**Kick-off: vertical take-off mapping aircraft**

Survey crews ask us for a mapping drone that needs no runway, catapult or landing net. They work from field edges and quarry floors, then have long strips to photograph. We will build a quad-plane: a small electric aeroplane that takes off and lands on four lift rotors and cruises on its wing.

**What it must do**
- Carry the customers' survey camera, 0.35 kg at most with its accessories, looking straight down. The body is 117 x 61 x 30 mm, the lens 50 mm across and 20 mm long. It has a 1/4-20 tripod thread and a 2.5 mm trigger jack.
- Cruise at 15 m/s or more for 30 minutes, besides two minutes of hover.
- Run on 14.8 V packs, for which the crews own chargers.
- Weigh no more than 5 kg at take-off.

**Field use**
- With every rotor turning it stays within 1.9 m across and 1.6 m lengthwise.
- It travels in an estate car. Hand tools may be used to take it apart, and no piece may be longer than 1.9 m.
- Battery and camera come out without tools.
- It stands unaided on short grass or gravel with a slope of 8 degrees.
- It flies in dry weather only.

**Safety**
- An electrical fault in one motor drive must not take the autopilot or the control surfaces with it.

**Business**
- We plan 300 a year. It is a middle-priced product: crews should be able to afford a spare, but it must survive daily work.
- We are a small drone builder. We can't lay up or cure composites ourselves, and final assembly is done by hand with simple jigs.

Please come back with a layout, the load cases, and an open list of what still has to be tested.

# The design

Positions are in mm: x to the left, y aft from the wing's leading edge, z up from the ground.

**1. Weight, thrust and energy**

I budget 4.04 kg at take-off. The lift drives are sized for 4.99 kg, in case wiring and payload come out heavy.
- Each lift rotor gives 24 N at most. Four give 96 N, nearly twice the 49 N of the heavy case, which leaves thrust for climbing and control.
- Hover takes 12 A a motor: 4 x 12 A x 14.8 V = 710 W.
- A 10 Ah pack holds 148 Wh. Using 80 % and taking off 24 Wh for two minutes of hover leaves 95 Wh. Thirty minutes of cruise may therefore average 189 W.

The worst twist on the structure comes from a full yaw command: on one boom the rear rotor pulls 24 N and the front one nothing. About the wing spar that is 24 N x 0.402 m = 9.6 N m. The other boom twists the opposite way.

**2. Where the five propellers go**

The lift propellers are 330 across. Using the pusher's 254 size throughout would save a spare, but ideal hover power rises by 330/254, to about 920 W.

The rotors turn at the height of the wing, so they must clear it in plan. I put them at x ±375, y -312 and 472. That leaves 147 ahead of the wing and 65 behind it, and centres the lift at y 80. This is also the intended balance point, a third of the 242 chord.

For cruise, a propeller in the nose would sit about 61 above the ground. With a radius of 127 it would need long legs. Behind the wing, at z 203, its tip passes 76 above the ground and 21 above the tail boom, and the nose stays free for battery and hatch.

**3. Wing and tail**

The wing spans 1,696 and has about 0.39 m². At 17 m/s, 4.04 kg needs a lift coefficient of 0.57, a moderate value. The 0.063 m² tailplane sits on top of the fin, rigged 4 degrees nose down so that the elevator stands neutral in cruise.

Wing, pod and tail are foam mouldings: at 300 a year moulds are worthwhile, and the halves take pockets for spars, servos and leads. The stiffness comes from bought carbon tubes and, in the pod, from a plywood frame.

**4. Keeping the booms from twisting the wing**

- **Spar:** an 18 x 16 tube, 1,000 long. With 48 N on a boom and no help from the brace, it bends by 48 x 339 = 16.3 N m, or 76 MPa. Twist matters more. With a shear modulus of 15 GPa, 9.6 N m turns it about 3 degrees between boom and root. A tube of lengthwise fibres is several times softer in twist, so half of the plies lie at ±45 degrees.
- **Boom ribs:** two 6 mm plywood ribs, glued face to face and tabbed into a backing plate, lead each boom's moment into the spar.
- **Braces:** a 16 x 14 carbon tube runs from the pod to each boom, 160 behind the spar, and works against the twist. Leaving it out saves weight but leaves all the twist to the spar.
- **Booms:** 16 mm square 6061-T6 tube with a 0.8 wall, 822 long. A round tube needs shaped seats and can turn in its saddles; a square one gives flat faces. The weakest section is the lead slot behind the rear saddle: without the brace's help, 24 N x 285 mm makes about 46 MPa there. The longer front overhang bends about 2.8 mm. Plugs and sleeves let the bolts clamp through solid material.

**5. Drives against their loads**

| Drive | Needed | Available |
|---|---|---|
| Lift rotor | 0.25 N m in hover at 4.99 kg | 0.32 rated, 0.49 peak |
| Pusher | set by its 38 A limit | 0.30 rated, 0.40 peak |
| Aileron | 0.04 N m | 0.08 rated, 0.25 peak |
| Elevator | 0.06 N m | the same |
| Rudder | 0.065 N m | 0.10 rated, 0.32 peak, with its longer horn lever |

For the surfaces I take full air pressure at 17 m/s (177 Pa) on the whole flap, at half its chord. At full throttle the pusher's wash can triple that on the rudder, to 0.20 N m, and double it on the elevator, to 0.12 N m. Both exceed the rated torque but stay under the peak, so they are allowed for short spells only. Each motor drives its propeller directly and runs on two ball bearings. Clockwise lift rotors have left-hand propeller nuts, because drag would undo a right-hand thread.

**6. A wing and a hatch that come off**

Hooks on the wing's root ribs slide aft over a 4 mm cross rod and stop with the screw holes in line. Two M5 screws then hold the wing. Four screws would do without the hooks, but all of them would have to be found and lined up in the field.

The hatch is held by a tongue and magnets and leaves forward under the pitot tube. Battery straps open by hand; the front one also holds the backup pack. The camera's cradle is held by two thumb screws; it slides out once the battery and the trigger plug are out. The lens looks through a 60 mm opening.

**7. Power and leads**

Each lift branch has a 40 A fuse, the pusher 50 A, and the autopilot and servo supplies 3 A each. One main fuse would be simpler, but a drive fault would then stop everything. Controllers limit a lift motor to 37 A and the pusher to 38 A. Together that would be 186 A, just over the main plug's 180 A for 10 s, so the autopilot eases the pusher back whenever the total passes 160 A. The lift rotors alone take at most 4 x 37 = 148 A, and the change to cruise about 4 x 12 + 38 = 86 A.

With one battery and one main plug, a failure of either would take the controls too. A backup pack of 14.8 V and 0.3 Ah, which suits the crews' chargers, therefore rides on the battery. When the main voltage falls under 12 V, the power board switches the autopilot and servo supplies over to it, but never the motors. With every servo stalled they draw 22 W, and 80 % of its 4.4 Wh lasts 9 minutes. The crew plugs it in before the battery: the autopilot wakes on it, which shows that it works. After landing they pull the main plug and then the backup's: left awake, the autopilot would drain the backup pack, and could still be armed when a fresh battery goes in.

The lift controllers hang under the booms beside their motors. Their supply leads follow the braces. The two plugs on each brace are staggered by 47, so that crossed leads don't reach. Aileron and satellite leads part at one keyed plug under the hatch. Tail leads run inside the tail tube.

**8. Making it**

- Bead-foam mouldings: pod, hatch, wing, tail and control surfaces.
- Laser-cut plywood: frame, ribs, wing seats, backing plates and firewall.
- Sintered PA12: pitot mast, fin cap and socket, camera cradle and other small shapes needed once per aircraft.
- Injection moulding: saddles, boom plugs and horns, four of each per aircraft.
- Turned aluminium: eyes, forks, nuts, bushes and the collet. Motor plates are laser-cut; booms are sawn from square tube and drilled.
- Bought: carbon tubes, motors, propellers, controllers, servos, hinges, batteries and electronics, except the power board, which is our own.

**9. Putting it together**

1. Glue up the plywood frame with the autopilot and tail tube.
2. Lay the tail servos in one fin half, draw their leads through the tube while the frame is open, and close the fin.
3. Close the pod halves round the frame.
4. Slide the tested power board in through the hatch; screw it down through the opening under the wing.
5. Fit mast, rudder, tailplane and pusher motor.
6. Build the wing on its spar, hinge the ailerons and set the pushrods.
7. Screw on the wing, then the booms. Shim the inner brace eyes and bolt the braces.
8. Fit camera, battery and backup pack, balance the aircraft, set the current limits, fit the propellers and close the hatch.

For transport, undo the four brace bolts, four harness plugs, the wing plug and the two wing screws. The booms stay on the wing.

**10. Check against the brief**

The model that follows still lacks the wider feet named below; it can't be released until it has them.

| Target | Verdict |
|---|---|
| Camera, 0.35 kg | Fit and weight met: the cradle's pocket is 61.4 x 117.6 for the 61 x 117 body, and the heavy case includes the full 0.35 kg. That the 60 mm opening clears the whole picture is to be tested; if it doesn't, it must be widened |
| 15 m/s for 30 min | To be tested; cruise must average under 189 W |
| 14.8 V packs | Met |
| 5 kg | 4.04 kg by estimate, without the wider feet; the heavy case of 4.99 kg leaves only 10 g for them; to be weighed |
| 1.9 x 1.6 m, rotors turning | Met: 1.70 x 1.41 m |
| Estate car, pieces under 1.9 m | Length met: the wing with its booms is the largest piece, 1.70 x 0.84 m with the propellers turned along the span. It shares the car with the 1.25 x 0.50 m fuselage; we must ask the crews for their cars' load space |
| Battery and camera without tools | Met; the battery comes out first, then the camera on its cradle. Parting the two takes a hex key |
| 8 degree slope | About 11 by estimate; to be tested |
| Drive fault leaves the controls alive | To be tested; each drive has a fuse of its own, and the controls have a backup pack |
| Dry weather | Met; motors are open and unsealed |
| Middle price | Not costed; parts and labour at 300 a year have to be priced before release |
| Daily work | Not shown: hard landings, gusts on the wing and fatigue at the booms' lead slots have to be worked out, and the open motors tried in quarry grit |

Weak spots, all still open:
- The rotor mounting is soft. I estimate that 20 N on one rotor lifts its motor about 20 mm with the pod held. How fast the booms swing has to be worked out against the autopilot's control, then proved in hover tuning; if they disturb it, the spar must be made stiffer.
- Even the limited total of 160 A is well over the 90 A that the main plug carries steadily. Full throttle on all five motors must last moments only; the plug's heating and the autopilot's limit are to be tested.
- One battery and one main plug feed all five motors. The backup pack keeps the autopilot and servos alive, so that a failure in cruise ends in a glide; the switch-over is to be tested. In hover the aircraft would still fall, so the crew's distance from it has to be worked out.
- The belly skids are only 56 wide, so a gust can tip the parked aircraft: safe standing in wind is missed. It must get feet set wider apart; their spread has to be worked out for the strongest wind the crews fly in, which they have yet to name. The feet will add some weight and drag, and in the heavy case all but 10 g of that weight has to be saved elsewhere.

design.py (build123d, millimetres) builds the pieces and their assembly, and ends with product, the parts list, where each made piece names the folder of its shop programs. Its other words: bodies: what moves as one, the first standing still; joins: how the copies of a body hold; joints: a tree, each at 0 in the pose drawn; loops: pins that close a linkage; cables: drawn only; order: each copy with the way it comes from, and how far; show: about six seconds of the product at work; yearly: how many are made in a year; spec: the ratings, loads, sizes and flows of such a product; drives: what moves each axis; tools: tool points with their payload; balances: it walks, flies, swims or balances. Part 1 of 4:

FILE: design.py
"""VTOL mapping aircraft: a foam pod-and-boom plane with a pusher, a T-tail and four lift rotors.

x runs to the left wing tip, y aft from the wing's leading edge, z up from the skids.
"""
import functools
import math

from build123d import *


# ---------------------------------------------------------------- stock and fits
PLY, THIN_PLY, SEAT_PLY = 3, 2, 6
PLAY = 0.2  # glue gap in plywood and foam, across
M3_HOLE, M5_HOLE, SUNK_HEAD = 3.4, 5.5, 6.72  # clearance holes to ISO 273, and the head of an ISO 10642 M3
DRAFT = 1.5  # of the foam mouldings
BLIND_NUTS = {3: (9, 4.4, 2), 5: (14, 6.5, 6)}  # flange, barrel, barrel's length
BLIND_FLANGE = 1

# ---------------------------------------------------------------- pod, hatch and tail boom
POD = [  # y, half width, bottom, top, widest line, fullness below, fullness above
    (-311, 2.5, 59, 63.5, 61, 2, 2), (-309.5, 9, 53.5, 69, 61, 2.1, 2.1), (-305, 17, 47, 76, 61, 2.3, 2.3),
    (-291, 30, 34, 91, 62, 2.5, 2.5), (-261, 46, 21, 115, 66, 2.5, 2.5), (-211, 58, 9, 156, 76, 2.6, 2.5),
    (-141, 63, 1, 190, 86, 2.8, 2.5), (-70, 63, 0, 201, 92, 3, 2.6), (0, 62, 0, 203, 92, 3.2, 4),
    (60, 61, 0, 208, 92, 3.2, 5.5), (130, 60, 0, 210, 92, 3.2, 6), (178, 57, 0, 210, 92, 3.2, 6),
    (210, 49, 1, 208, 92, 3, 5), (232, 36, 8, 203, 96, 2.6, 4), (245, 20, 20, 194, 102, 2.3, 3), (250, 6, 32, 186, 106, 2, 2.5)]
ROOM = [  # the bay inside
    (-232, 47, 21, 127, 72, 2.6, 2.5), (-211, 52, 16, 145, 76, 2.6, 2.5), (-141, 57, 8, 183, 86, 2.8, 2.5),
    (-70, 57, 8, 191, 92, 3, 2.7), (0, 56, 8, 191, 92, 3.2, 4.2), (60, 55, 8, 191, 92, 3.2, 6),
    (130, 54, 8, 191, 92, 3.2, 6.5), (178, 51, 8, 187, 92, 3.2, 6.5), (203, 45, 9, 162, 92, 3, 5), (228, 32, 14, 153, 92, 2.6, 4)]
TAIL_BOOM = [(180, 30, 12, 90, 40, 2.4, 2.4), (240, 24, 8, 68, 35, 2.4, 2.4), (286, 20, 8, 55, 33, 2.4, 2.4),
             (400, 18, 8, 56, 33, 2.4, 2.4), (590, 17, 8, 58, 33, 2.4, 2.4)]
BOOM_ROOM, BOOM_ROOMS = (13, 12.5, 51, 33, 2.4, 2.4), ((256, 404), (414, 560))  # hollows round the tail tube
BELLY_Z = 2  # the skids stand under it
SKID, SKID_Y = (56, 70, 16), (-55, 148)  # width, length, corner: it stands on a slope of 11 degrees
INLET = (9, -222, -204)  # cooling air for the bay, under the nose: half width, from, to
HATCH_FRONT, HATCH_REAR, HATCH_GAP = (-281, 110), -44, 0.4
HATCH_EDGE = [(-257, 104), (-231, 116), (-185, 132), (-140, 143), (-95, 151), (HATCH_REAR, 158)]  # its seat, as y and z
HATCH_WAY = (0, -0.94, 0.34)  # it comes off forward, under the pitot tube
TONGUE = [(-64, 184), (-34, 184), (-34, 188), (-47, 194), (-64, 194)]
TONGUE_PLAN, HEADER = [(12, -64), (12, HATCH_REAR), (8, -34)], (18, 181)  # it tapers into a notch in the roof's header: length, underside
HATCH_LIPS = [(48.5, -185, 132), (51.9, -140, 143), (51.9, -95, 151)]  # they centre the hatch on the rim's chamfer
HATCH_LIP = [(1.2, 2), (-3.6, -6), (-7, -6), (-7, 15)]  # a lip's section, from the seat
MAGNET = (8, 3)  # diameter, height
GRIP, GRIP_Y, GRIP_Z, GRIP_WALL = (16, 14), (-245, -213), 129, 1.2  # the finger scoop: width, height; from, to; its floor
PEG, PEGS = (6, 5), [(-270, 62), (-246, 88), (236, 110), (246, 54), (570, 49)]  # diameter, length, and where they join the halves
DIMPLE_AT, DIMPLE_D, DIMPLE_X = (-254, 62), 4, 45
POD_RIBS, POD_RIB_W = (-24, 40, 123), 16
SADDLE_FRONT, WING_BAY = -9, (11, 160, 40)  # the opening under the wing: from, to, half width
WINDOW_D, WINDOW_Z, WINDOW_T, WINDOW_LAP = 60, 8, 2, 3
TAIL_TUBE, TAIL_TUBE_Y, TAIL_Z = (16, 14), (102, 812), 33  # outside, inside; from, to
HARNESS_PORT, PORT_D, PORT_SLIT = (146, 69), 22, (12, 6)  # y and z; a harness plug passes its grommet

# ---------------------------------------------------------------- plywood frame and equipment
FRAME_X, FRAME_Y, FRAME_Z = 45, (-40, 178), (24, 192)  # the doublers' outer faces
FRAME_IN = FRAME_X - THIN_PLY
TRAY_Z, DECK_Z, TAB, TRAY_TABS, DECK_TABS = 30, 100, 20, (-18, 60), (60, 155)  # tabs: length and places
DECK_FRONT = 25
FORMER, FORMER_Y, FORMER_TAB = [(FRAME_IN, 58), (FRAME_IN, 30), (24, 16)], (104, 168), (14, 46)  # tab: height and place
TRAY_EDGE = [(37, -229), (43, -205), (50, -150), (51, -43), (FRAME_IN, -43), (FRAME_IN, FORMER_Y[0])]  # its front is let into the foam
SEAT_Y, SEAT_TAB = (96, 168), 10
GUIDE = (11, 6, 3.8)  # a horn of the front wing seat, which centres the root ribs: reach, and its taper along and across
CROSS_ROD, CROSS_ROD_AT = (4, 140), (40, 158.5)  # diameter, length; y and z
BATTERY, BATTERY_Y, PAD_T, BLOCK = (65, 168, 42), -160, 2, (54, 36, 10)  # x, y and z, as all boxes here
BATTERY_Z, BATTERY_NOSE = TRAY_Z + PLY + PAD_T, BATTERY_Y - BATTERY[1] / 2
STRAP, STRAP_Y = (20, 1.5), (-180, -110)  # width, thickness
BACKUP = (45, 26, 18)  # the backup pack, on the battery under its front strap
CAMERA, CAMERA_Y, LENS = (61, 117, 30), 20, (50, 20)  # lens: diameter, length
CRADLE_WALL, CRADLE_SCREWS, TRIPOD = 2, [(34, -54), (-34, -54)], 6.35  # 1/4-20 tripod thread
CRADLE_TONGUE, CRADLE_TONGUES, CRADLE_SHOULDER = 10, 40, 16  # width, how far apart, and the width that stops on the former
THUMB_SCREW = (6, 6, 12, 2.5, 7.5)  # M3 to DIN 464: length, collar, head, its thickness, height
TRIGGER, TRIGGER_AT = (2.5, 11, 6, 12), (-14, 22)  # 2.5 mm jack in the camera's front: pin and body, diameter and length each; x and height
CAMERA_Z = TRAY_Z + PLY + CRADLE_WALL + PAD_T
BOARD, BOARD_Y, BOARD_SCREWS, SPACER = (76, 80, 1.6), 0, [(33, 33), (-33, 33)], (6, 5)  # the screws stand under the wing's opening
BOARD_EAR = (FRAME_X - 0.3, 16)  # at each front corner, in a slot of the doubler: reach, length
BOARD_Z = DECK_Z + THIN_PLY + SPACER[1]
BOARD_PORT_X, BOARD_PORTS, BATTERY_PORT, PUSHER_PORT = 32, (-17, -1), (5.45, -33), (6, 33)  # pads, from the board's middle; front rotor, rear rotor
PORT_PADS, LEAD_HOLES = (2.5, 3.2), (4.4, 2.2, 2.6)  # main socket, lift and pusher leads
PILOT_SOCKET, SERVO_SOCKET, BOARD_HOLE, BOARD_CORNER = (-20, 30), (19.5, 30), 3.2, 3
AUTOPILOT, AUTOPILOT_Y, DAMPERS, DAMPER = (44, 68, 16), 86, (58, 56), (10, 8, 5)  # damper: diameter, height, neck
PILOT_PLATE_Z = DECK_Z + THIN_PLY + DAMPER[1]
PUSHER_ESC, PUSHER_ESC_Y = (56, 26, 11), 160
RADIO, RECEIVER, AIRSPEED, GPS = (26, 48, 10), (24, 42, 9), (18, 22, 8), (38, 38, 9)
BUTTON, BUTTON_AT = (8, 13), (-60.6, 88, 152)  # its barrel goes through the pod's right side, under the wing
RADIO_AT, SENSOR_AT, GPS_Y = (146, 134), (-20, 140), 112
ANTENNAS, ANTENNA_AT = {1: (12, 100, 1), -1: (10, 50, 1)}, (50, -84, 100)  # upright dipoles on ribs of the foam: 868 MHz left, 2.4 GHz right
MAIN_SOCKET, MAIN_PLUG, MAIN_NOSE = (22, 26, 10.5), (22, 16, 10.5), (19, 10, 7.5)  # XT90, on the board's front edge under the hatch
MAIN_MOUTH = BOARD_Y + BATTERY_PORT[1] + 4 - MAIN_SOCKET[1]
BACKUP_SOCKET, BACKUP_PLUG, BACKUP_NOSE, BACKUP_X = (12, 14, 7), (12, 10, 7), (9.5, 7, 5), -24  # flush with the board's front edge, clear of the camera's way out
WING_SOCKET, WING_PLUG, WING_NOSE = (9, 14, 20), (8, 10, 19), (6.5, 8, 17.5)  # twelve poles at 3.0 pitch, on the left doubler, facing the hatch
WING_MOUTH = (FRAME_IN - WING_SOCKET[0] / 2, -12, 138)
SOCKET, SOCKET_PITCH, SOCKET_ROWS = (10, 4.5, 2), 13, (-26, -14)  # keyed sockets in the autopilot's lid
RAIL, RAIL_PITCH, RAIL_PIN, RAIL_Y = (36, 8, 5), 2.54, (0.7, 6), 29  # its servo rail
SIGNAL_PLUG_H, SERVO_PLUG_H, PLUG_GRIP = 5.5, 14, 0.04
CHANNELS = {"camera": -5.5, "right aileron": -3.5, "rudder": -1.5, "elevator": -0.5, "left aileron": 0.5,
            **{f"lift {k}": k + 0.5 for k in range(1, 5)}, "pusher": 5.5}  # pitches from the middle

# ---------------------------------------------------------------- wing
WING_Z, CHORD, NOSE_Z, EDGE_T = 198, 242, 6, 3.2  # a trailing edge that the foam fills
AEROFOIL = [(0.0125, 0.245), (0.05, 0.55), (0.1, 0.745), (0.2, 0.945), (0.3, 1), (0.4, 0.985), (0.6, 0.8), (0.8, 0.45)]  # share of the chord, share of the crown
WING = [  # x, leading edge, crown
    (520, 0, 19), (600, 5, 18.2), (680, 13, 17), (750, 22, 15.6), (780, 31, 14.4), (800, 48, 12.8),
    (816, 77, 10.6), (828, 116, 8), (839, 168, 4.8), (848, 218, 1.6)]
TIP_CORNER = 12
WING_NOTCH = [(0, 200), (41, 200), (41, 222), (58, 226), (64, CHORD + 1), (0, CHORD + 1)]  # round the motor housing
WING_SCREW, BUSH = (26, 186), (8, 12, 11.5, 1.5)  # sleeve, flange, their heights
WING_SKIN, PANEL_T = 3.4, 2
INNER_PANEL = [(46, 30), (349, 30), (349, 198), (46, 198)]
OUTER_PANEL = [(399, 30), (560, 34), (760, 54), (760, 187), (399, 187)]
CELLS = [  # from and to in x, then in y
    *((x, x + 71, *y) for x in range(49, 300, 75) for y in ((33, 57), (83, 195))),
    (402, 500, 35, 57), (505, 615, 37, 79), (620, 686, 45, 79), (691, 756, 57, 79),
    *((*x, 88, 184) for x in ((402, 486), (490, 573), (622, 687), (691, 757)))]
LEAD_Y, LEAD_WAY = 146, (27, 36, 3)  # the leads' groove; their way forward under the spar: half width, front, depth
SPAR = (18, 16, 1000)  # outside, inside, length; its 45 degree plies keep the booms from twisting the wing
SPAR_AT, SPAR_MOUTH = (70, PLY + SPAR[0] / 2), 12  # it lies on the backing plates; the ribs close round it but for this gap
STRIP, STRIP_AT = (380, 1, 8), (590, 83.5)  # stiffens the wing beyond the spar
ROOT_RIB_X, RIB_Y = 36, (22, 130)
BACKING, BACKING_Y = (48, 150), 115
BOOM_RIB_T, BOOM_RIB_NOSE = SEAT_PLY, BACKING_Y - BACKING[1] / 2  # two ribs, glued face to face, lead a boom's moment into the spar
RIB_TABS = {SPAR_AT[0]: 24, 112: 12}  # of a boom rib, in its backing plate: place and length
AILERON_X, AILERON_Y, AILERON_HINGES = (527, 807), 202, (555, 667, 779)
AILERON_UP = {1: 15, -1: 20}
AILERON_SERVO = (610, 125, 7.1)  # the arm's plane and the shaft

# ---------------------------------------------------------------- tail
FIN = [  # z, leading edge, half thickness
    (36, 664, 12), (70, 686, 12), (100, 705, 11.8), (166, 740, 11), (228, 772, 10.2), (246, 780, 11.5), (260, 784, 14.5), (266, 785.5, 15.5)]
FIN_FOOT = [(590, 17, 8, 58, 33, 2.4, 2.4), (660, 17.5, 8, 68, 33, 2.4, 2.4), (760, 17, 8, 64, 33, 2.6, 2.4),
            (830, 15.5, 10, 56, 33, 2.6, 2.4), (862, 11, 15, 46, 31, 2.4, 2.4), (880, 4, 24, 38, 31, 2, 2)]
FIN_POST, RUDDER_Y, RUDDER_Z, RUDDER_CHORD, RUDDER_HINGES = 6.5, 872, (48, 238), 62, (68, 145, 218)
FIN_SPAR, FIN_SPAR_Y, FIN_SPAR_Z = (6, 4), 846, (30, 257)
FIN_ROOMS, FIN_SKIN = ((602, 688), (697, 782)), 3.4  # hollows round the tail tube
FIN_CELLS = [[(702, 73), (772, 73), (772, 113), (797, 113), (797, 236), (788, 236)], [(820, 150), (839, 128), (839, 238), (820, 238)]]
FIN_CAP, FIN_CAP_Y, FIN_WAY_Y = (13, 56, 16), 826, 827
INSERT = (4, 6)  # heat-set M3 insert
SOCKET_D, SOCKET_W, SOCKET_Y, SOCKET_TOP = 20, 13, (792, 835, 852), 50  # between tail tube and fin spar
SOCKET_WAY = 9  # a servo plug passes it
TAILPLANE_Z, TAILPLANE_EDGE, TAILPLANE_NOSE = 260, 924, 4.5
TAIL_RIGGING, TAIL_PIVOT = 4, 808  # degrees nose down about this y, so that the elevator stands neutral in cruise
TAILPLANE = [(0, 784, 8.6), (120, 796, 8), (228, 808, 7.2), (241, 813, 6.6), (248, 824, 5.4), (251, 842, 3.6)]  # x, leading edge, crown
ELEVATOR_Y, ELEVATOR_HINGES, ELEVATOR_T = 888, (-205, -75, 75, 205), 8
TAIL_STRIP, TAIL_STRIP_Y = (420, 1, 5), 838
TAIL_SCREWS, FAIRING, FAIRING_Y, FAIRING_Z = (808, 828), (24, 66, 7), 826, 8.5
ELEVATOR_SERVO, RUDDER_SERVO = (-22.5, 808, 150), (-4.5, 800, 100)  # where each arm turns

# ---------------------------------------------------------------- servos, hinges and linkages
SERVO, SERVO_EARS, SERVO_AXIS, SERVO_DOWN = (22.8, 12.2, 22.7), (32.3, 2.5), 6.1, 30.15  # case's bottom under the arm's plane
SERVO_EAR_Z, SERVO_COLLAR, SERVO_SPLINE, ARM, ARM_T = -14.25, (11.6, 4), 4.8, 16, 1.5
HINGE, HINGE_GAP, KNUCKLE, HINGE_PIN = (15, 12, 0.8), 1.6, 2.6, 1  # a leaf: width, reach, thickness
HORN_BASE, HORN_T, HORN_HOLES = (20, 16, 1.5), 1.6, [(-4, -7.4), (-8, -11.9), (-12, -16.4)]
AILERON_HORN, ELEVATOR_HORN, RUDDER_HORN, RUDDER_HORN_X = 12, 19, 12, 4.2  # behind the hinge
WIRE, WIRE_THREAD, WIRE_IN = 2, 10, 7  # a pushrod, its M2 thread at each end, and how much of that is in the clevis
CLEVIS, CLEVIS_SLOT, CLEVIS_BARREL = (5, 4.4), (1.8, 11), 10  # across the fork and across a cheek; the slot's width, and its depth from the pin
CLEVIS_PIN, LINK_HOLE = (1.6, 5.5, 3, 0.6), 1.65  # diameter, length, head and its height

# ---------------------------------------------------------------- booms and braces
BOOM_X, BOOM_Z, ROTOR_Y = 375, 180, (-312, 472)
BOOM, BOOM_WALL, BOOM_END = 16, 0.8, 19
BOOM_MID, BOOM_L = sum(ROTOR_Y) / 2, ROTOR_Y[1] - ROTOR_Y[0] + 2 * BOOM_END
BOOM_SLOT, BOOM_SLOTS, SLEEVE_D = (9, 26), (-163, 196), 8  # for the front harness
SLEEVE = (SLEEVE_D - 0.06, 5.3)  # outside, inside
SADDLE, SADDLE_Y, SADDLE_SCREWS = (38, 11, 4), (52, 170), 29  # the foot of a collar on the boom
SADDLE_WALL, SADDLE_PILOT = 2.5, (5, 2.5)
PLATE_D, PLATE_T, PLATE_BOLT, UNDER_PLATE_T = 46, 3, 36, 2
BOOM_PLUG_WALL = 2
LIFT_ESC, LIFT_ESC_AT, TIE = (22, 52, 9), 86, (3.6, 1.2)  # from the motor's axis
CROSS_AT, CROSS_D, CROSS_L = (125, 84), 10, 121  # the bar between the two braces
SHIM = (10, 5, 0.5)  # DIN 988; chosen from 0.3 to 0.7, so that an inner eye lines up with its fork when it is tight
EYE_X = CROSS_L / 2 + SHIM[2]
EYE_D, EYE_T, EYE_REACH, EYE_FLANGE, EYE_STUD = 14, 5, 12.5, 2, (5, 24)  # stud: M5 and its length
FORK_D, FORK_FLATS, FORK_NECK, FORK_SPIGOT, FORK_SLOT, FORK_BORE = 20, 14, (17, 16), (13.9, 22), (5.2, 9), (11.5, 24)  # across and along, each
CROSS_TAP, RELIEF = EYE_STUD[1] + 2, 1.5  # depth of its tapped hole, and the round groove behind its thread
BRACE, BRACE_Y, PIVOT = (16, 14), 230, 4
BRACE_FOOT, BRACE_HEAD = Vector(EYE_X + EYE_REACH, *CROSS_AT), Vector(BOOM_X - BOOM / 2 - EYE_REACH, BRACE_Y, BOOM_Z)
BRACE_L = (BRACE_HEAD - BRACE_FOOT).length
BRACE_TIE_AT = 0.4 * BRACE_L  # from the foot
HARNESS_PLUG_AT = (0.58 * BRACE_L, 0.73 * BRACE_L)  # front and rear rotor: staggered, so that crossed leads don't reach
HARNESS_PLUG = (15.6, 8.2, 32)  # XT60I, with two signal pins; plug and socket are one block

# ---------------------------------------------------------------- motors and propellers
MOTOR_Z = BOOM_Z + BOOM / 2 + PLATE_T
LIFT_MOTOR = dict(d=46, base=38, ring=(6, 21), top=24, seat=27, stator=(40, 7.5, 19.5), shaft=4, bearing=(9, 4), spokes=6)
PUSH_MOTOR = dict(d=35, base=35, ring=(8, 42), top=47, seat=48, stator=(28, 11, 39), shaft=5, bearing=(11, 5), spokes=4)
LIFT_AMPS, PUSHER_AMPS = 37, 38  # each controller limits its motor's current to this
LIFT_BOLTS, PUSH_BOLTS = (25, 25), (25, 19)  # four M3 on a cross
BOOM_BOLTS = (-LIFT_BOLTS[1] / 2, LIFT_BOLTS[1] / 2, PLATE_BOLT)  # through the boom, from a motor's axis inward
MOTOR_BASE_T, SLOTS, MAGNETS, AIR_GAP = 5, 12, 14, 0.4
STUD, STUD_L, PUSH_SHAFT_L = 6, 21, 11  # M6 propeller seat
HUB, WASHER, SPINNER, TOMMY = (18, 9), (16, 2.5), (13, 22), (2.5, 16.5)  # diameter and height, each
SPINNER_TIP, SPINNER_SKIRT, SPINNER_TAP = 3.5, 6, 11
LIFT_PROP, PUSH_PROP = (330, 150, 36), (254, 150, 28)  # diameter, pitch, widest chord
BLADE = [(0.04, 0.42), (0.1, 0.56), (0.18, 0.86), (0.28, 1), (0.42, 0.96), (0.58, 0.82), (0.74, 0.63), (0.88, 0.42), (0.96, 0.25), (1, 0.09)]  # share of the radius and of the chord
ROTORS = {  # side, front or rear, sense from above, where the blades stand
    "front right": (-1, 0, 1, 39), "rear right": (-1, 1, -1, 30), "rear left": (1, 1, 1, -38), "front left": (1, 0, -1, -34)}
PUSH_Z, PUSH_ANGLE = 203, 23
HOUSING_R, HOUSING_Y, HOUSING_NOSE, HOUSING_BORE = 39, (201, 222), 9, 30
SHELF_Z = 166  # the pod steps down behind the housing
SCOOP = (22, 217, 228)  # cooling inlets: from x, between two heights
FIREWALL_D, FIREWALL_Y, CROSS_MOUNT_T, CROSS_MOUNT_R = 66, 208, 3, 23.5
PUSH_Y = FIREWALL_Y + SEAT_PLY + CROSS_MOUNT_T
COLLET, COLLET_Y, COLLET_SLIT = (11, 8, 8, 12.5, 21), PUSH_Y + PUSH_MOTOR["seat"] + 1.5, (0.8, 9)  # mouth, waist, cone, body, stem
COLLET_BORE, COLLET_THREAD = (PUSH_MOTOR["shaft"] - 0.02, PUSH_SHAFT_L - 0.5), 13
DRIVER, DRIVER_FROM = (18, 11.5), 2  # diameter, length, and how far the collet stands out of it

# ---------------------------------------------------------------- pitot mast
MAST_AT, MAST_T, MAST_SPIGOT, MAST_WALL = (-19, -32, 197), 11, (8, 8), 2
MAST = [(-10, 0), (10, 0), (10, 60), (-30, 59), (-66, 55), (-66, 46), (-10, 44)]  # its side, as y and z
PITOT, PITOT_Z, PITOT_BACK, PITOT_BODY = (4, 2, 98), 50.5, 4, (7, 16)  # outside, inside, length; its height and rear end in the mast
STATIC_HOLES = (0.8, 16)  # four round the probe: diameter, and how far behind its tip
BARB, BARB_PITCH, HOSE = (2, 2.4, 5), 3.6, 3  # neck, barb, length; the hoses' bore is 1.8
HOSE_HOLE, HOSE_Y = 7, -13  # in the roof behind the mast, sealed with silicone


# ================================================================ shapes that several pieces use
def even(rows, count):
    """Rows at even steps, on curves that pass through the given ones and never overshoot them."""
    steps = [math.hypot(b[0] - a[0], max(abs(v - u) for u, v in zip(a[1:], b[1:]))) for a, b in zip(rows, rows[1:])]
    rates = [[(v - u) / h for u, v in zip(a, b)] for a, b, h in zip(rows, rows[1:], steps)]
    slopes = [rates[0], *([2 * p * q / (p + q) if p * q > 0 else 0 for p, q in zip(a, b)] for a, b in zip(rates, rates[1:])), rates[-1]]
    out = []
    for i in range(count):
        s, k = i * sum(steps) / (count - 1), 0
        while k < len(steps) - 1 and s > steps[k]:
            s, k = s - steps[k], k + 1
        t, h = s / steps[k], steps[k]
        out.append([(1 + 2 * t) * (1 - t) ** 2 * a + t * (1 - t) ** 2 * h * p + t * t * (3 - 2 * t) * b + t * t * (t - 1) * h * q
                    for a, b, p, q in zip(rows[k], rows[k + 1], slopes[k], slopes[k + 1])])
    return out


def oval(y, w, low, high, mid, n_low, n_high, side):
    """One side of a body's section, from keel to crown; both ends lean by the draft."""
    points = []
    for k in range(17):
        c, s = math.sin(k * math.pi / 16), -math.cos(k * math.pi / 16)
        n, h = (n_low, mid - low) if s < 0 else (n_high, high - mid)
        r = (abs(c) ** n + abs(s) ** n) ** (-1 / n)
        points.append(Vector(side * w * r * c * (0 < k < 16), y, mid + h * r * s))
    ways = [Vector(way * side, 0, math.tan(math.radians(DRAFT))) * (w * math.pi / 16) for way in (1, -1)]
    return Edge.make_spline(points, ways, parameters=list(range(17)), scale=False)


def hull(rows, count, whole=False):
    """A smooth body along y through the rows: its left half, or the whole of it."""
    return Solid.make_loft([Wire([oval(*r, 1), oval(*r, -1) if whole else Edge.make_line((0, r[0], r[2]), (0, r[0], r[3]))])
                            for r in even(rows, count)])


def aerofoil(x, front, crown, rear, nose):
    """A flat-bottomed section across x."""
    at = lambda s, z: Vector(x, front + s * (rear - front), z)
    top = [at(0, nose), *(at(s, nose + s * (EDGE_T - nose) + h * crown) for s, h in AEROFOIL), at(1, EDGE_T)]
    upper = Edge.make_spline(top, [Vector(0, 0, 2.2 * crown), (top[-1] - top[-2]) / (1 - AEROFOIL[-1][0] ** 0.5)],
                             parameters=[0, *(s ** 0.5 for s, _ in AEROFOIL), 1], scale=False)
    chin = Edge.make_bezier(at(0, nose), at(0, 0.3 * nose), at(0.04, 0), at(0.11, 0))
    return Wire([upper, Edge.make_line(at(1, EDGE_T), at(1, 0)), Edge.make_line(at(1, 0), at(0.11, 0)), chin])


def nose_height(front, root, rear, nose):
    """The leading edge lies in one plane with the middle of the trailing edge: the mould parts there."""
    return nose + (EDGE_T / 2 - nose) * (front - root) / (rear - root)


def block(x0, x1, y0, y1, z0, z1):
    return Solid.make_box(abs(x1 - x0), abs(y1 - y0), abs(z1 - z0), Plane((min(x0, x1), min(y0, y1), min(z0, z1))))


def rod(d, start, way, length):
    return Solid.make_cylinder(d / 2, length, Plane(start, z_dir=way))


def across(outline, x0, x1):
    """A side outline (y, z) drawn out from x0 to x1."""
    return Solid.extrude(Face(Wire.make_polygon([(x0, *p) for p in outline])), (x1 - x0, 0, 0))


def upright(outline, z0, z1):
    """A plan outline (x, y) drawn out from z0 to z1."""
    return Solid.extrude(Face(Wire.make_polygon([(*p, z0) for p in outline])), (0, 0, z1 - z0))


def both(outline):
    """A plan outline from its left half."""
    return [*outline, *((-x, y) for x, y in reversed(outline))]


def seat(origin, x_dir=(1, 0, 0), z_dir=(0, 0, 1)):
    return Plane(origin, x_dir, z_dir).location


def flipped(part):
    with BuildPart() as other:
        add(part.mirror(Plane.YZ))
    return other.part


def tube(outside, inside, length):
    with BuildPart() as piece:
        with BuildSketch():
            Circle(outside / 2)
            if inside:
                Circle(inside / 2, mode=Mode.SUBTRACT)
        extrude(amount=length)
    return piece.part


def turned(outline):
    """A half section (radius, height) turned about z."""
    with BuildPart() as piece:
        with BuildSketch(Plane.XZ):
            Polygon(*outline, align=None)
        revolve(axis=Axis.Z)
    return piece.part


def case(size, corner=2):
    with BuildPart() as piece:
        with BuildSketch():
            RectangleRounded(size[0], size[1], corner)
        extrude(amount=size[2])
    return piece.part


BOTTOM = (Align.CENTER, Align.CENTER, Align.MIN)
TOP = (Align.CENTER, Align.CENTER, Align.MAX)
X, Y, Z = Vector(1, 0, 0), Vector(0, 1, 0), Vector(0, 0, 1)


# ================================================================ fuselage and hatch
def hatch_cut(gap=0.0):
    """All that lies over the hatch's seat."""
    edge = [Vector(-80, y, z) for y, z in HATCH_EDGE]
    corners = [edge[-1], Vector(-80, HATCH_REAR, 230), Vector(-80, HATCH_FRONT[0], 230), Vector(-80, *HATCH_FRONT), edge[0]]
    wire = Wire([Edge.make_line(edge[0], edge[1]), Edge.make_spline(edge[1:]), *(Edge.make_line(a, b) for a, b in zip(corners, corners[1:]))])
    cut = Solid.extrude(Face(wire), (160, 0, 0))
    return cut.intersect(block(-90, 90, -300, HATCH_REAR - gap, 0, 240)).solid() if gap else cut


def magnet_seat():
    a, b = (Vector(0, *p) for p in HATCH_EDGE[:2])
    return seat((a + b) / 2, X, X.cross(b - a))


def hatch_tongue(play=0.0):
    """With play, the notch for it, which is open below."""
    side = [(y + play, z + (play if z > TONGUE[0][1] else -30 * play)) for y, z in TONGUE]
    return across(side, -20, 20) & upright(both([(x + play, y + play) for x, y in TONGUE_PLAN]), 160, 200)


def hatch_lip(play=0.0):
    """The left one; with play, the rim's chamfer for it, which runs out the way that the hatch leaves."""
    places = [Vector(at) + X * play for at in HATCH_LIPS]
    places = [places[0] + Vector(HATCH_WAY) * 12, places[0] - Y * play, places[1], places[2] + Y * 5 * play] if play else places
    return Solid.make_loft([Wire.make_polygon([at + (x, 0, z) for x, z in HATCH_LIP]) for at in places], ruled=True)


def grip_arch(grow=0.0, front=GRIP_Y[0]):
    """The finger's room under the scoop's roof."""
    r = GRIP[0] / 2
    with BuildPart() as arch:
        with BuildSketch(Plane.XZ.offset(-front)):
            with Locations((0, GRIP_Z + GRIP[1] - r)):
                Circle(r + grow)
                Rectangle(2 * (r + grow), GRIP[1] - r + grow, align=(Align.CENTER, Align.MAX))
            with Locations((0, GRIP_Z - grow)):
                Rectangle(4 * r, r, align=(Align.CENTER, Align.MAX), mode=Mode.SUBTRACT)
        extrude(amount=GRIP_Y[1] + grow - front, dir=Y)
    return arch.part


def housing(r=HOUSING_R, inset=0.0):
    """The left half of the pusher's housing."""
    front, rear = HOUSING_Y[0] + inset, HOUSING_Y[1]
    with BuildPart() as barrel:
        with BuildSketch(Plane((0, 0, PUSH_Z), Y, X)) as outline:
            Polygon((front, 0), (front, r), (rear, r), (rear, 0), align=None)
            fillet(outline.vertices().group_by(Axis.Y)[-1].sort_by(Axis.X)[0], HOUSING_NOSE)
        revolve(axis=Axis((0, 0, PUSH_Z), Y), revolution_arc=180)
    return barrel.part


def doubler_outline(grow=0.0):
    (y0, y1), (z0, z1) = FRAME_Y, FRAME_Z
    y0, y1, z0, z1 = y0 - grow, y1 + grow, z0 - grow, z1 + grow
    return [(y0, z0), (y1 - 8, z0), (y1, z0 + 8), (y1, z1), (52, z1), (y0, z1 - 34)]


def seat_outlines(grow=0.0):
    """Left halves of the front and the rear wing seat."""
    x, (front, rear) = FRAME_X + grow, SEAT_Y
    return ([(x, front - 12 - grow), (x, front + 12 + grow)],
            [(x, rear - 11 - grow), (x, rear + 11 + grow), (36 + grow, 198 + grow)])


def saddle_cut():
    """All that lies over the wing's saddle and the shelf behind it."""
    return across([(SADDLE_FRONT - 10, WING_Z + 8), (SADDLE_FRONT, WING_Z), (HOUSING_Y[1], WING_Z), (HOUSING_Y[1], SHELF_Z), (260, SHELF_Z - 12),
                   (260, 230), (SADDLE_FRONT - 10, 230)], -1, 80)


def pod_dents():
    """The cooling inlet, and the dimple in the nose."""
    return [block(SCOOP[0], 50, HOUSING_Y[0] - 0.5, FIREWALL_Y + 1, SCOOP[1], SCOOP[2]), rod(DIMPLE_D, (DIMPLE_X, *DIMPLE_AT), X, 20)]


def pod_inlet():
    half, front, rear = INLET
    return block(-1, half, front, rear, 0, TRAY_Z - 5)


def mast_seat():
    x, y, z = MAST_AT
    return block(x + MAST_T / 2 + PLAY, -60, HATCH_REAR - 1, y + 11, z, z + 20)


@functools.cache
def pod_skin():
    """The left half of pod, motor housing and tail boom."""
    with BuildPart() as skin:
        add(hull(POD, 48))
        add(saddle_cut(), mode=Mode.SUBTRACT)
        add(block(-1, 80, -320, 260, -5, BELLY_Z), mode=Mode.SUBTRACT)
        add(housing())
        add(hull(TAIL_BOOM, 14))
    return skin.part


@functools.cache
def pod_half():
    """What the two halves of the fuselage have in common, as the left one."""
    g, axis = PLAY / 2, Vector(0, 0, PUSH_Z)
    with BuildPart() as bay:
        add(hull(ROOM, 20))
        add([block(FRAME_X, 70, y - POD_RIB_W / 2, y + POD_RIB_W / 2, 0, WING_Z) for y in POD_RIBS], mode=Mode.SUBTRACT)
        add(rod(WINDOW_D + 18, (0, CAMERA_Y, 0), Z, WINDOW_Z + WINDOW_T + 4), mode=Mode.SUBTRACT)  # the window's boss
        add(block(ANTENNA_AT[0], 70, ANTENNA_AT[1] - POD_RIB_W / 2, ANTENNA_AT[1] + POD_RIB_W / 2, 0, WING_Z), mode=Mode.SUBTRACT)
        add(block(-1, 70, HATCH_REAR - 1, HATCH_REAR + HEADER[0], HEADER[1], WING_Z), mode=Mode.SUBTRACT)
    with BuildPart() as pod:
        add(pod_skin())
        add(bay.part, mode=Mode.SUBTRACT)
        add(hatch_cut(), mode=Mode.SUBTRACT)
        for cut in (
            across(doubler_outline(g), -1, FRAME_X),
            upright(both([(x + g, y + math.copysign(g, y + 100)) for x, y in TRAY_EDGE]), TRAY_Z, TRAY_Z + PLY + g),
            block(-1, BATTERY[0] / 2 + 2.5, ROOM[0][0], -60, TRAY_Z + 1, 112),  # the battery's way in
            block(-1, BATTERY[0] / 2 + 1, BATTERY_NOSE - 0.5, ROOM[0][0] + 1, BATTERY_Z - 1, BATTERY_Z + BATTERY[2] + 3),
            block(-1, BLOCK[0] / 2 + g, BATTERY_NOSE - BLOCK[2], BATTERY_NOSE, *(BATTERY_Z + (BATTERY[2] + way * (BLOCK[1] + PLAY)) / 2 for way in (-1, 1))),
            [hull([(y, *BOOM_ROOM) for y in ends], 2) for ends in BOOM_ROOMS],
            block(-1, WING_BAY[2], WING_BAY[0], WING_BAY[1], 170, WING_Z + 1),
            *(upright(both(outline), FRAME_Z[1], WING_Z + 1) for outline in seat_outlines(g)),
            block(-1, WING_SCREW[0] + 9, FRAME_Y[1] - 2, WING_SCREW[1] + 9, 165, FRAME_Z[1] + 1),  # for the blind nuts
            hatch_tongue(0.3),
            hatch_lip(PLAY),
            rod(2 * CROSS_MOUNT_R + 11, axis + Y * (FIREWALL_Y - 3), Y, 4),
            rod(FIREWALL_D + PLAY, axis + Y * (FIREWALL_Y - g), Y, SEAT_PLY + PLAY),
            rod(2 * HOUSING_BORE, axis + Y * (FIREWALL_Y + 1), Y, HOUSING_Y[1] - FIREWALL_Y),
            pod_dents(),
            pod_inlet(),
            block(-1, 8, PUSH_Y + 1.5, PUSH_Y + 13, 130, PUSH_Z - 20),  # the pusher's leads, and warm air out
            rod(TAIL_TUBE[0] + PLAY, (0, TAIL_TUBE_Y[0], TAIL_Z), Y, TAIL_TUBE_Y[1] - TAIL_TUBE_Y[0]),
            rod(WINDOW_D, (0, CAMERA_Y, 0), Z, TRAY_Z - 2),
            rod(WINDOW_D + 2 * WINDOW_LAP + 1, (0, CAMERA_Y, WINDOW_Z), Z, WINDOW_T + g),
            rod(CROSS_D + PLAY, (20, *CROSS_AT), X, 60),
            rod(CROSS_ROD[0] + PLAY, (20, *CROSS_ROD_AT), X, 60),
            rod(PORT_D, (20, *HARNESS_PORT), X, 60),
            rod(MAGNET[0] + PLAY, Z * -MAGNET[1], Z, MAGNET[1] + 1).moved(magnet_seat()),
        ):
            add(cut, mode=Mode.SUBTRACT)
    return pod.part


def make_fuselage_left():
    with BuildPart() as half:
        add(pod_half())
        add([rod(PEG[0], (1, *at), -X, PEG[1] + 1) for at in PEGS])
    return half.part


def make_fuselage_right(drilled=True):
    with BuildPart() as half:
        add(pod_half().mirror(Plane.YZ))
        add([rod(PEG[0] + PLAY, (1, *at), -X, PEG[1] + 1.5) for at in PEGS], mode=Mode.SUBTRACT)
        add([mast_seat(), rod(BUTTON[0] + PLAY, -X + BUTTON_AT, X, BUTTON[1])], mode=Mode.SUBTRACT)
        if drilled:
            add([rod(MAST_SPIGOT[0] + PLAY, Z + MAST_AT, -Z, 24), rod(HOSE_HOLE, (MAST_AT[0], HOSE_Y, WING_Z + 6), -Z, 24)], mode=Mode.SUBTRACT)
    return half.part


@functools.cache
def hatch_skin():
    return hull(POD, 48, whole=True)


def make_hatch():
    wall = GRIP_WALL + PLAY / 2
    with BuildPart() as hatch:
        add(hatch_skin())
        add(hatch_cut(HATCH_GAP), mode=Mode.INTERSECT)
        add(hull(ROOM, 20, whole=True), mode=Mode.SUBTRACT)
        add([hatch_tongue(), hatch_lip(), hatch_lip().mirror(Plane.YZ)])
        add(grip_arch(wall, GRIP_Y[0] - 5), mode=Mode.SUBTRACT)
        add(block(-GRIP[0] / 2 - wall, GRIP[0] / 2 + wall, ROOM[0][0], GRIP_Y[1] + wall, GRIP_Z - 10, GRIP_Z), mode=Mode.SUBTRACT)
        with BuildSketch(Plane(magnet_seat()).offset(MAGNET[1])):
            with Locations((0, 0.7)):
                SlotCenterToCenter(1.4, MAGNET[0] + PLAY, rotation=90)
        extrude(amount=MAGNET[1] + 2, dir=-Z, mode=Mode.SUBTRACT)
    return hatch.part


def make_hatch_grip():
    """A scoop, flush with the hatch: a finger goes in under its roof and lifts the hatch off the magnet."""
    with BuildPart() as grip:
        add(grip_arch(GRIP_WALL))
        add(hatch_skin(), mode=Mode.INTERSECT)
        add(grip_arch(0, GRIP_Y[0] - 1), mode=Mode.SUBTRACT)
    return grip.part


def make_skid():
    with BuildPart() as skid:
        with BuildSketch():
            RectangleRounded(*SKID)
        extrude(amount=BELLY_Z)
    return skid.part


def make_window():
    return tube(WINDOW_D + 2 * WINDOW_LAP, 0, WINDOW_T)


def make_pitot_mast():
    """The probe goes in from behind, up to its body's shoulder."""
    nose, back = MAST[4][0], Vector(0, MAST[1][0], PITOT_Z)
    with BuildPart() as mast:
        with BuildSketch(Plane.YZ) as side:
            Polygon(*MAST, align=None)
            fillet([v for v in side.vertices() if v.Y > 40 and v.X > -20], 5)
        extrude(amount=MAST_T / 2, both=True)
        fillet([e for e in mast.edges() if abs(e.center().X) > 5 and e.center().Z > 1 and e.center().Y > nose + 1], 2.5)
        fillet(mast.faces().sort_by(Axis.Y)[0].edges(), 1.5)
        Cylinder(MAST_SPIGOT[0] / 2, MAST_SPIGOT[1], align=TOP)
        add(case((MAST_T - 2 * MAST_WALL, 2 * (back.Y - MAST_WALL), MAST[-1][1] - 2 * MAST_WALL)).moved(Pos(0, 0, MAST_WALL)), mode=Mode.SUBTRACT)
        add(rod(MAST_SPIGOT[0] - 2 * MAST_WALL, Z * -MAST_SPIGOT[1], Z, 20), mode=Mode.SUBTRACT)  # lets the powder out of the post
        add(rod(PITOT[0] + PLAY, back, -Y, back.Y - nose), mode=Mode.SUBTRACT)
        add(rod(PITOT_BODY[0] + PLAY, back, -Y, back.Y - PITOT_BACK + PITOT_BODY[1]), mode=Mode.SUBTRACT)
    return mast.part


# ================================================================ plywood frame
def windows(*boxes, corner=6):
    """Lightening holes (from, to, from, to) in the open sketch."""
    for u0, u1, v0, v1 in boxes:
        with Locations(((u0 + u1) / 2, (v0 + v1) / 2)):
            RectangleRounded(u1 - u0, v1 - v0, corner, mode=Mode.SUBTRACT)


def make_doubler():
    with BuildPart() as doubler:
        with BuildSketch():
            Polygon(*doubler_outline(), align=None)
            with Locations(*((y, FRAME_Z[1] + SEAT_PLY / 2) for y in SEAT_Y)):
                Rectangle(SEAT_TAB, SEAT_PLY)
            for z, thick, tabs in ((TRAY_Z, PLY, TRAY_TABS), (DECK_Z, THIN_PLY, DECK_TABS)):
                with Locations(*((y, z + thick / 2) for y in tabs)):
                    Rectangle(TAB + PLAY, thick + PLAY, mode=Mode.SUBTRACT)
            with Locations(*((y + PLY / 2, FORMER_TAB[1]) for y in FORMER_Y)):
                Rectangle(PLY + PLAY, FORMER_TAB[0] + PLAY, mode=Mode.SUBTRACT)
            windows((-30, 34, 42, 92), (46, 96, 42, 92), (133, 160, 42, 82), (8, 30, 112, 168), (52, 114, 111, 182), (124, 168, 154, 182), (36, 46, 112, 146), corner=4)
            front, end, play = FRAME_Y[0], BOARD_Y - BOARD[1] / 2 + BOARD_EAR[1] + PLAY, (BOARD[2] + PLAY) / 2
            with Locations((0, BOARD_Z + BOARD[2] / 2)):  # the board's ear slides in from the hatch
                Polygon((front, -play - 1.5), (front + 4, -play), (end, -play), (end, play), (front + 4, play), (front, play + 1.5), align=None, mode=Mode.SUBTRACT)
            for at, d in ((CROSS_AT, CROSS_D), (CROSS_ROD_AT, CROSS_ROD[0])):
                with Locations(at):
                    Circle((d + PLAY) / 2, mode=Mode.SUBTRACT)
        extrude(amount=THIN_PLY)
    return doubler.part


def grid(pitch, y):
    return [(sx * pitch[0] / 2, y + sy * pitch[1] / 2) for sx in (1, -1) for sy in (-1, 1)]


def nut_holes(places, size=3):
    with Locations(*places):
        Circle((BLIND_NUTS[size][1] + 0.1) / 2, mode=Mode.SUBTRACT)


def make_tray():
    with BuildPart() as tray:
        with BuildSketch():
            Polygon(*both(TRAY_EDGE), align=None)
            with Locations(*((0, y) for y in TRAY_TABS)):
                Rectangle(2 * FRAME_X, TAB)
            with Locations(*((side * (BATTERY[0] + PLY) / 2, y) for side in (1, -1) for y in STRAP_Y)):
                Rectangle(PLY, STRAP[0] + PLAY, mode=Mode.SUBTRACT)  # for the straps
            windows((-24, 24, -220, -198), (-13, 13, 64, FORMER_Y[0] + 10))
            reach = LENS[0] / 2 + 2
            windows((-reach, reach, -92, CAMERA_Y + reach), corner=20)  # the lens slides out along it
            nut_holes(CRADLE_SCREWS)
        extrude(amount=PLY)
    return tray.part


def make_former():
    """Two of them tie the tail tube to the doublers; the front one takes the camera cradle's tongues."""
    with BuildPart() as former:
        with BuildSketch():
            Polygon(*both(FORMER[::-1]), align=None)
            with Locations((0, FORMER_TAB[1])):
                Rectangle(2 * FRAME_X, FORMER_TAB[0])
            with Locations((0, TAIL_Z)):
                Circle((TAIL_TUBE[0] + PLAY) / 2, mode=Mode.SUBTRACT)
            with Locations((0, TRAY_Z + PLY + CRADLE_WALL / 2)):
                with GridLocations(CRADLE_TONGUES, 0, 2, 1):
                    Rectangle(CRADLE_TONGUE + 1, CRADLE_WALL + 0.6, mode=Mode.SUBTRACT)
        extrude(amount=PLY)
    return former.part


BOARD_NUTS = [(x, BOARD_Y + y) for x, y in BOARD_SCREWS]


def make_deck():
    with BuildPart() as deck:
        with BuildSketch():
            Polygon(*both([(FRAME_IN, DECK_FRONT), (FRAME_IN, FRAME_Y[1] - 2)]), align=None)
            with Locations(*((0, y) for y in DECK_TABS)):
                Rectangle(2 * FRAME_X, TAB)
            windows((-16, 16, 0, 39), (-19, 19, 50, 140))
            nut_holes(BOARD_NUTS)
            with Locations(*grid(DAMPERS, AUTOPILOT_Y)):
                Circle(DAMPER[2] / 2, mode=Mode.SUBTRACT)
        extrude(amount=THIN_PLY)
    return deck.part


def wing_seat(k):
    with BuildPart() as plate:
        with BuildSketch():
            Polygon(*both(seat_outlines()[k]), align=None)
            with Locations(*((side * FRAME_X, SEAT_Y[k]) for side in (1, -1))):
                Rectangle(2 * THIN_PLY, SEAT_TAB + PLAY, mode=Mode.SUBTRACT)
            if k:
                nut_holes([(side * WING_SCREW[0], WING_SCREW[1]) for side in (1, -1)], 5)
                windows((-13, 13, 166, 189))
            else:
                (reach, along, inward), x, (_, edge) = GUIDE, ROOT_RIB_X - PLY / 2 - PLAY, seat_outlines()[0][0]
                Polygon((x - 12, edge), (x - 9, edge - reach), (x - inward, edge - reach), (x, edge - reach + along), (x, edge), align=None)
                mirror(about=Plane.YZ)
                windows((-33, 33, SEAT_Y[0] - 6, SEAT_Y[0] + 6), corner=4)
        extrude(amount=SEAT_PLY)
    return plate.part


def make_front_wing_seat():
    return wing_seat(0)


def make_rear_wing_seat():
    return wing_seat(1)


MOUNT_HOLES = [(CROSS_MOUNT_R * math.cos(a), CROSS_MOUNT_R * math.sin(a)) for a in (math.radians(45 + 90 * k) for k in range(4))]


def make_firewall():
    with BuildPart() as wall:
        with BuildSketch():
            Circle(FIREWALL_D / 2)
            nut_holes(MOUNT_HOLES)
            Circle(6, mode=Mode.SUBTRACT)
            with PolarLocations(CROSS_MOUNT_R, 4):
                Circle(5, mode=Mode.SUBTRACT)  # cooling air
        extrude(amount=SEAT_PLY)
    return wall.part


def make_battery_block():
    return case(BLOCK, 5)


def make_camera_pad():
    with BuildPart() as pad:
        with BuildSketch():
            RectangleRounded(CAMERA[0] - 2, CAMERA[1] - 2, 4)
            Circle(LENS[0] / 2 + 1, mode=Mode.SUBTRACT)
        extrude(amount=PAD_T)
    return pad.part


def make_camera_cradle():
    """Its two tongues slide into the former until their shoulders stop on it; two thumb screws under the hatch then hold it."""
    w, length, axis = CAMERA[0], CAMERA[1] + 0.6, CRADLE_WALL + PAD_T + CAMERA[2] / 2
    holes, tip = [(x, y - CAMERA_Y) for x, y in CRADLE_SCREWS], FORMER_Y[0] + PLY + CRADLE_TONGUE / 2 - CAMERA_Y
    with BuildPart() as cradle:
        with BuildSketch():
            RectangleRounded(w + 0.4 + 2 * CRADLE_WALL, length + 2 * CRADLE_WALL, 5)
        extrude(amount=10)
        with BuildSketch():
            with Locations((0, holes[0][1] - 5)):
                RectangleRounded(2 * holes[0][0] + 10, 26, 5, align=(Align.CENTER, Align.MIN))
            with Locations((0, tip / 2)):
                with GridLocations(CRADLE_TONGUES, 0, 2, 1):
                    SlotOverall(tip, CRADLE_TONGUE, rotation=90)
            with GridLocations(CRADLE_TONGUES, 0, 2, 1):
                Rectangle(CRADLE_SHOULDER, FORMER_Y[0] - CAMERA_Y, align=(Align.CENTER, Align.MIN))
        extrude(amount=CRADLE_WALL)
        with BuildSketch(Plane.XY.offset(CRADLE_WALL)):
            with Locations((-0.2, 0)):
                RectangleRounded(w + 0.4, length, 3)
        extrude(amount=10, mode=Mode.SUBTRACT)
        with BuildSketch(Plane.YZ.offset(w / 2)):  # the lug for the tripod screw
            with Locations((0, axis / 2)):
                Trapezoid(40, axis, 62)
            with Locations((0, axis)):
                Circle(9)
                Circle(TRIPOD / 2 + 0.2, mode=Mode.SUBTRACT)
        extrude(amount=3)
        with BuildSketch():
            Circle(LENS[0] / 2 + 1)
            with GridLocations(0, 86, 1, 2):
                RectangleRounded(40, 18, 5)
            with Locations(*holes):
                Circle(M3_HOLE / 2)
        extrude(amount=CRADLE_WALL, mode=Mode.SUBTRACT)
    return cradle.part


def make_autopilot_plate():
    with BuildPart() as plate:
        with BuildSketch():
            RectangleRounded(AUTOPILOT[0], AUTOPILOT[1], 4)
            with GridLocations(0, DAMPERS[1], 1, 2):
                SlotCenterToCenter(DAMPERS[0], 11)
            with Locations(*grid(DAMPERS, 0)):
                Circle(DAMPER[2] / 2, mode=Mode.SUBTRACT)
            windows((-12, 12, -20, 20))
        extrude(amount=THIN_PLY)
    return plate.part


def make_power_board():
    with BuildPart() as board:
        with BuildSketch() as outline:
            RectangleRounded(BOARD[0], BOARD[1], BOARD_CORNER)
            with Locations((0, (BOARD_EAR[1] - BOARD[1]) / 2)):
                RectangleRounded(2 * BOARD_EAR[0], BOARD_EAR[1], BOARD_CORNER)
            fillet([v for v in outline.vertices() if abs(abs(v.X) - BOARD[0] / 2) < 0.01 and v.Y < 0 and v.Y > -BOARD[1] / 2 + BOARD_CORNER + 1], BOARD_CORNER)
            with Locations(*BOARD_SCREWS):
                Circle(BOARD_HOLE / 2, mode=Mode.SUBTRACT)
            lift_pads = [(BOARD_PORT_X - PORT_PADS[0], y + way * PORT_PADS[1]) for y in BOARD_PORTS for way in (-1, 1)]
            for places, d in zip(([BATTERY_PORT], lift_pads, [PUSHER_PORT]), LEAD_HOLES):
                with Locations(*both(places)):
                    Circle(d / 2, mode=Mode.SUBTRACT)
        extrude(amount=BOARD[2])
    return board.part

# ================================================================ wing
@functools.cache
def wing_skin():
    """The left half, its underside on z = 0."""
    section = lambda x, front, crown: aerofoil(x, front, crown, CHORD, nose_height(front, 0, CHORD, NOSE_Z))
    with BuildPart() as skin:
        add(Solid.extrude(Face(section(0, *WING[0][1:])), (WING[0][0], 0, 0)))
        add(Solid.make_loft([section(*row) for row in even(WING, 26)]))
    return skin.part


def wing_top(y):
    """Height of the inner wing's back."""
    curve = even([(0, 0), *((s * CHORD, h) for s, h in AEROFOIL), (CHORD, 0)], 243)
    return NOSE_Z + (EDGE_T - NOSE_Z) * y / CHORD + WING[0][2] * min(curve, key=lambda p: abs(p[0] - y))[1]


def rib_outline(grow=0.0, nose=RIB_Y[0] + 12):
    """The back of a plywood rib, from its tail to its nose."""
    return [(y + grow * (1 if y > 80 else -1), round(wing_top(y) - WING_SKIN, 1) + grow) for y in (RIB_Y[1], 100, SPAR_AT[0], 45, nose)]


def servo_seat(side):
    x, y, z = AILERON_SERVO
    return seat((side * x, y, z), Y, X * side)


def servo_room(out):
    """A pocket for the servo in its own frame, open toward its side `out` (-1 or 1) in y."""
    mid, low, high = SERVO_AXIS - SERVO[0] / 2, -out * SERVO[1] / 2, out * 20
    return [block(mid - SERVO[0] / 2 - PLAY, SERVO_AXIS + PLAY, low, high, -SERVO_DOWN - PLAY, -3),
            block(mid - SERVO_EARS[0] / 2 - PLAY, mid + SERVO_EARS[0] / 2 + PLAY, low, high, SERVO_EAR_Z - PLAY, SERVO_EAR_Z + SERVO_EARS[1] + PLAY),
            block(-14, 14, low, high, -6, 5)]


def leaf_recess(x, y, way):
    """In a flat underside, for a hinge's leaf that points `way` along y from its pin."""
    return block(x - HINGE[0] / 2 - PLAY, x + HINGE[0] / 2 + PLAY, y, y + way * (HINGE[1] + PLAY), -1, HINGE[2])


def horn_recess(x, y, z):
    return block(x - HORN_BASE[0] / 2 - PLAY, x + HORN_BASE[0] / 2 + PLAY, y - HORN_BASE[1] / 2 - PLAY, y + HORN_BASE[1] / 2 + PLAY, z - 5, z)


def gps_pocket(grow=PLAY):
    """Under the wing's middle, open to the bay."""
    return block(-1, GPS[0] / 2 + grow, GPS_Y - GPS[1] / 2 - grow, GPS_Y + GPS[1] / 2 + grow, -1, GPS[2])


def backing_nuts():
    return [(dx * SADDLE_SCREWS / 2, y) for y in SADDLE_Y for dx in (1, -1)]


@functools.cache
def make_wing_left():
    (spar_y, spar_z), g = SPAR_AT, PLAY / 2
    with BuildPart() as cells:
        with BuildSketch(Plane.XY.offset(1)):
            for x0, x1, y0, y1 in CELLS:
                with Locations(((x0 + x1) / 2, (y0 + y1) / 2)):
                    RectangleRounded(x1 - x0, y1 - y0, 5)
        extrude(amount=30, taper=DRAFT)
        add(wing_skin().moved(Pos(0, 0, -WING_SKIN)), mode=Mode.INTERSECT)
    with BuildPart() as wing:
        add(wing_skin())
        add([upright(INNER_PANEL, -1, PANEL_T), upright(OUTER_PANEL, -1, PANEL_T)], mode=Mode.SUBTRACT)
        add(cells.part, mode=Mode.SUBTRACT)
        with BuildSketch(Plane.YZ.offset(-1)):
            with Locations((spar_y, spar_z - 10)):
                SlotCenterToCenter(20, SPAR[0] + PLAY, rotation=90)
        extrude(amount=SPAR[2] / 2 + 2, mode=Mode.SUBTRACT)
        with BuildSketch(Plane.XY.offset(-1)):
            with Locations((WING[-1][0] - TIP_CORNER + 0.1, CHORD - TIP_CORNER + 0.1)):
                Rectangle(2 * TIP_CORNER, 2 * TIP_CORNER, align=Align.MIN)
                Circle(TIP_CORNER, mode=Mode.SUBTRACT)
        extrude(amount=20, mode=Mode.SUBTRACT)
        ribs = [(ROOT_RIB_X, PLY, [*rib_outline(g), (RIB_Y[0] - g, 8), (RIB_Y[0] - g, -1), (RIB_Y[1] + g, -1)]),
                (BOOM_X, 2 * BOOM_RIB_T, [*rib_outline(g, BOOM_RIB_NOSE), (BOOM_RIB_NOSE - g, -1), (RIB_Y[1] + g, -1)])]
        mouth = [(spar_y + way * SPAR_MOUTH / 2, z) for way, z in ((-1, 0), (1, 0), (1, spar_z + SPAR[0] / 2 + 0.15), (-1, spar_z + SPAR[0] / 2 + 0.15))]
        for cut in (
            upright([(x or -1, y) for x, y in WING_NOTCH], -1, 30),
            block(AILERON_X[0] - 1.5, AILERON_X[1] + 1.5, AILERON_Y - HINGE_GAP, CHORD + 1, -1, 30),
            [leaf_recess(x, AILERON_Y, -1) for x in AILERON_HINGES],
            block(STRIP_AT[0] - STRIP[0] / 2 - 1, STRIP_AT[0] + STRIP[0] / 2 + 1, STRIP_AT[1] - 0.6, STRIP_AT[1] + 0.6, -1, PANEL_T + STRIP[2]),
            block(BOOM_X - BACKING[0] / 2 - 2.5, BOOM_X + BACKING[0] / 2 + 0.5, BACKING_Y - BACKING[1] / 2 - g, BACKING_Y + BACKING[1] / 2 + g, -1, PLY),
            [across(outline, x - width / 2 - g, x + width / 2 + g) for x, width, rib in ribs for outline in (rib, mouth)],
            [rod(BLIND_NUTS[3][0] + 1, (BOOM_X + dx, y, 0), Z, 9) for dx, y in backing_nuts()],
            block(LEAD_WAY[0] - 8, AILERON_SERVO[0] - 20, LEAD_Y - 3.5, LEAD_Y + 3.5, -1, 10),  # groove for the leads
            block(AILERON_SERVO[0] - 40, AILERON_SERVO[0] - 20, AILERON_SERVO[1], LEAD_Y, -1, 10),
            *(room.moved(servo_seat(1)) for room in servo_room(-1)),
            gps_pocket(),
            block(-1, LEAD_WAY[0], LEAD_WAY[1], LEAD_Y + 3.5, -1, LEAD_WAY[2]),
            rod(BUSH[0] + PLAY, (*WING_SCREW, -1), Z, 30),
            rod(BUSH[1] + 1, (*WING_SCREW, BUSH[2]), Z, 10),
        ):
            add(cut, mode=Mode.SUBTRACT)
    return wing.part


def make_wing_right():
    return flipped(make_wing_left())


def wing_panel(outline, servo=False):
    with BuildPart() as panel:
        with BuildSketch():
            Polygon(*outline, align=None)
            offset(amount=-0.3, kind=Kind.INTERSECTION)
            if servo:
                x, y, _ = AILERON_SERVO
                windows((x - SERVO_DOWN - 2, x + 7, y - 24, y + 16), corner=2)
        extrude(amount=PANEL_T)
    return panel.part


def make_inner_wing_panel():
    return wing_panel(INNER_PANEL)


def make_outer_wing_panel():
    return wing_panel(OUTER_PANEL, servo=True)


def spar_seat():
    """In the open sketch of a rib."""
    with Locations(SPAR_AT):
        Circle((SPAR[0] + PLAY) / 2, mode=Mode.SUBTRACT)
        Rectangle(SPAR_MOUTH, SPAR[0], align=(Align.CENTER, Align.MIN), mode=Mode.SUBTRACT)


def make_root_rib():
    """Its hook slides aft over the cross rod, and stops on it with the wing's screws over their nuts."""
    y, z, r = CROSS_ROD_AT[0], CROSS_ROD_AT[1] - WING_Z, (CROSS_ROD[0] + PLAY) / 2
    heel = seat_outlines()[0][0][1] - 2  # between the front seat's horns
    with BuildPart() as rib:
        with BuildSketch():
            Polygon((RIB_Y[0], 8), (RIB_Y[0], z - 4), (RIB_Y[0] + 6, z - 10), (y + 5, z - 10), (y + 5, z + 8), (y + 14, -14), (heel, -8), (heel, 0),
                    (RIB_Y[1], 0), *rib_outline(), align=None)
            with Locations((y, z)):
                Circle(r, mode=Mode.SUBTRACT)
                Polygon((0, -r), (3, -r), (5, -r - 1.2), (5, r + 1.2), (3, r), (0, r), align=None, mode=Mode.SUBTRACT)
            spar_seat()
        extrude(amount=PLY)
    return rib.part


def make_boom_rib():
    with BuildPart() as rib:
        with BuildSketch():
            Polygon((BOOM_RIB_NOSE, PLY), (RIB_Y[1], PLY), *rib_outline(nose=BOOM_RIB_NOSE), align=None)
            for y, length in RIB_TABS.items():
                with Locations((y, PLY / 2)):
                    Rectangle(length, PLY)
            spar_seat()
        extrude(amount=BOOM_RIB_T)
    return rib.part


def make_backing_plate():
    with BuildPart() as plate:
        with BuildSketch():
            with Locations((0, BACKING_Y)):
                RectangleRounded(*BACKING, 2)
            for y, length in RIB_TABS.items():
                with Locations((0, y)):
                    Rectangle(2 * (BOOM_RIB_T + PLAY), length + PLAY, mode=Mode.SUBTRACT)
            with Locations(*((0, y) for y in SADDLE_Y)):
                Circle((SADDLE_PILOT[0] + PLAY) / 2, mode=Mode.SUBTRACT)
            nut_holes(backing_nuts())
        extrude(amount=PLY)
    return plate.part
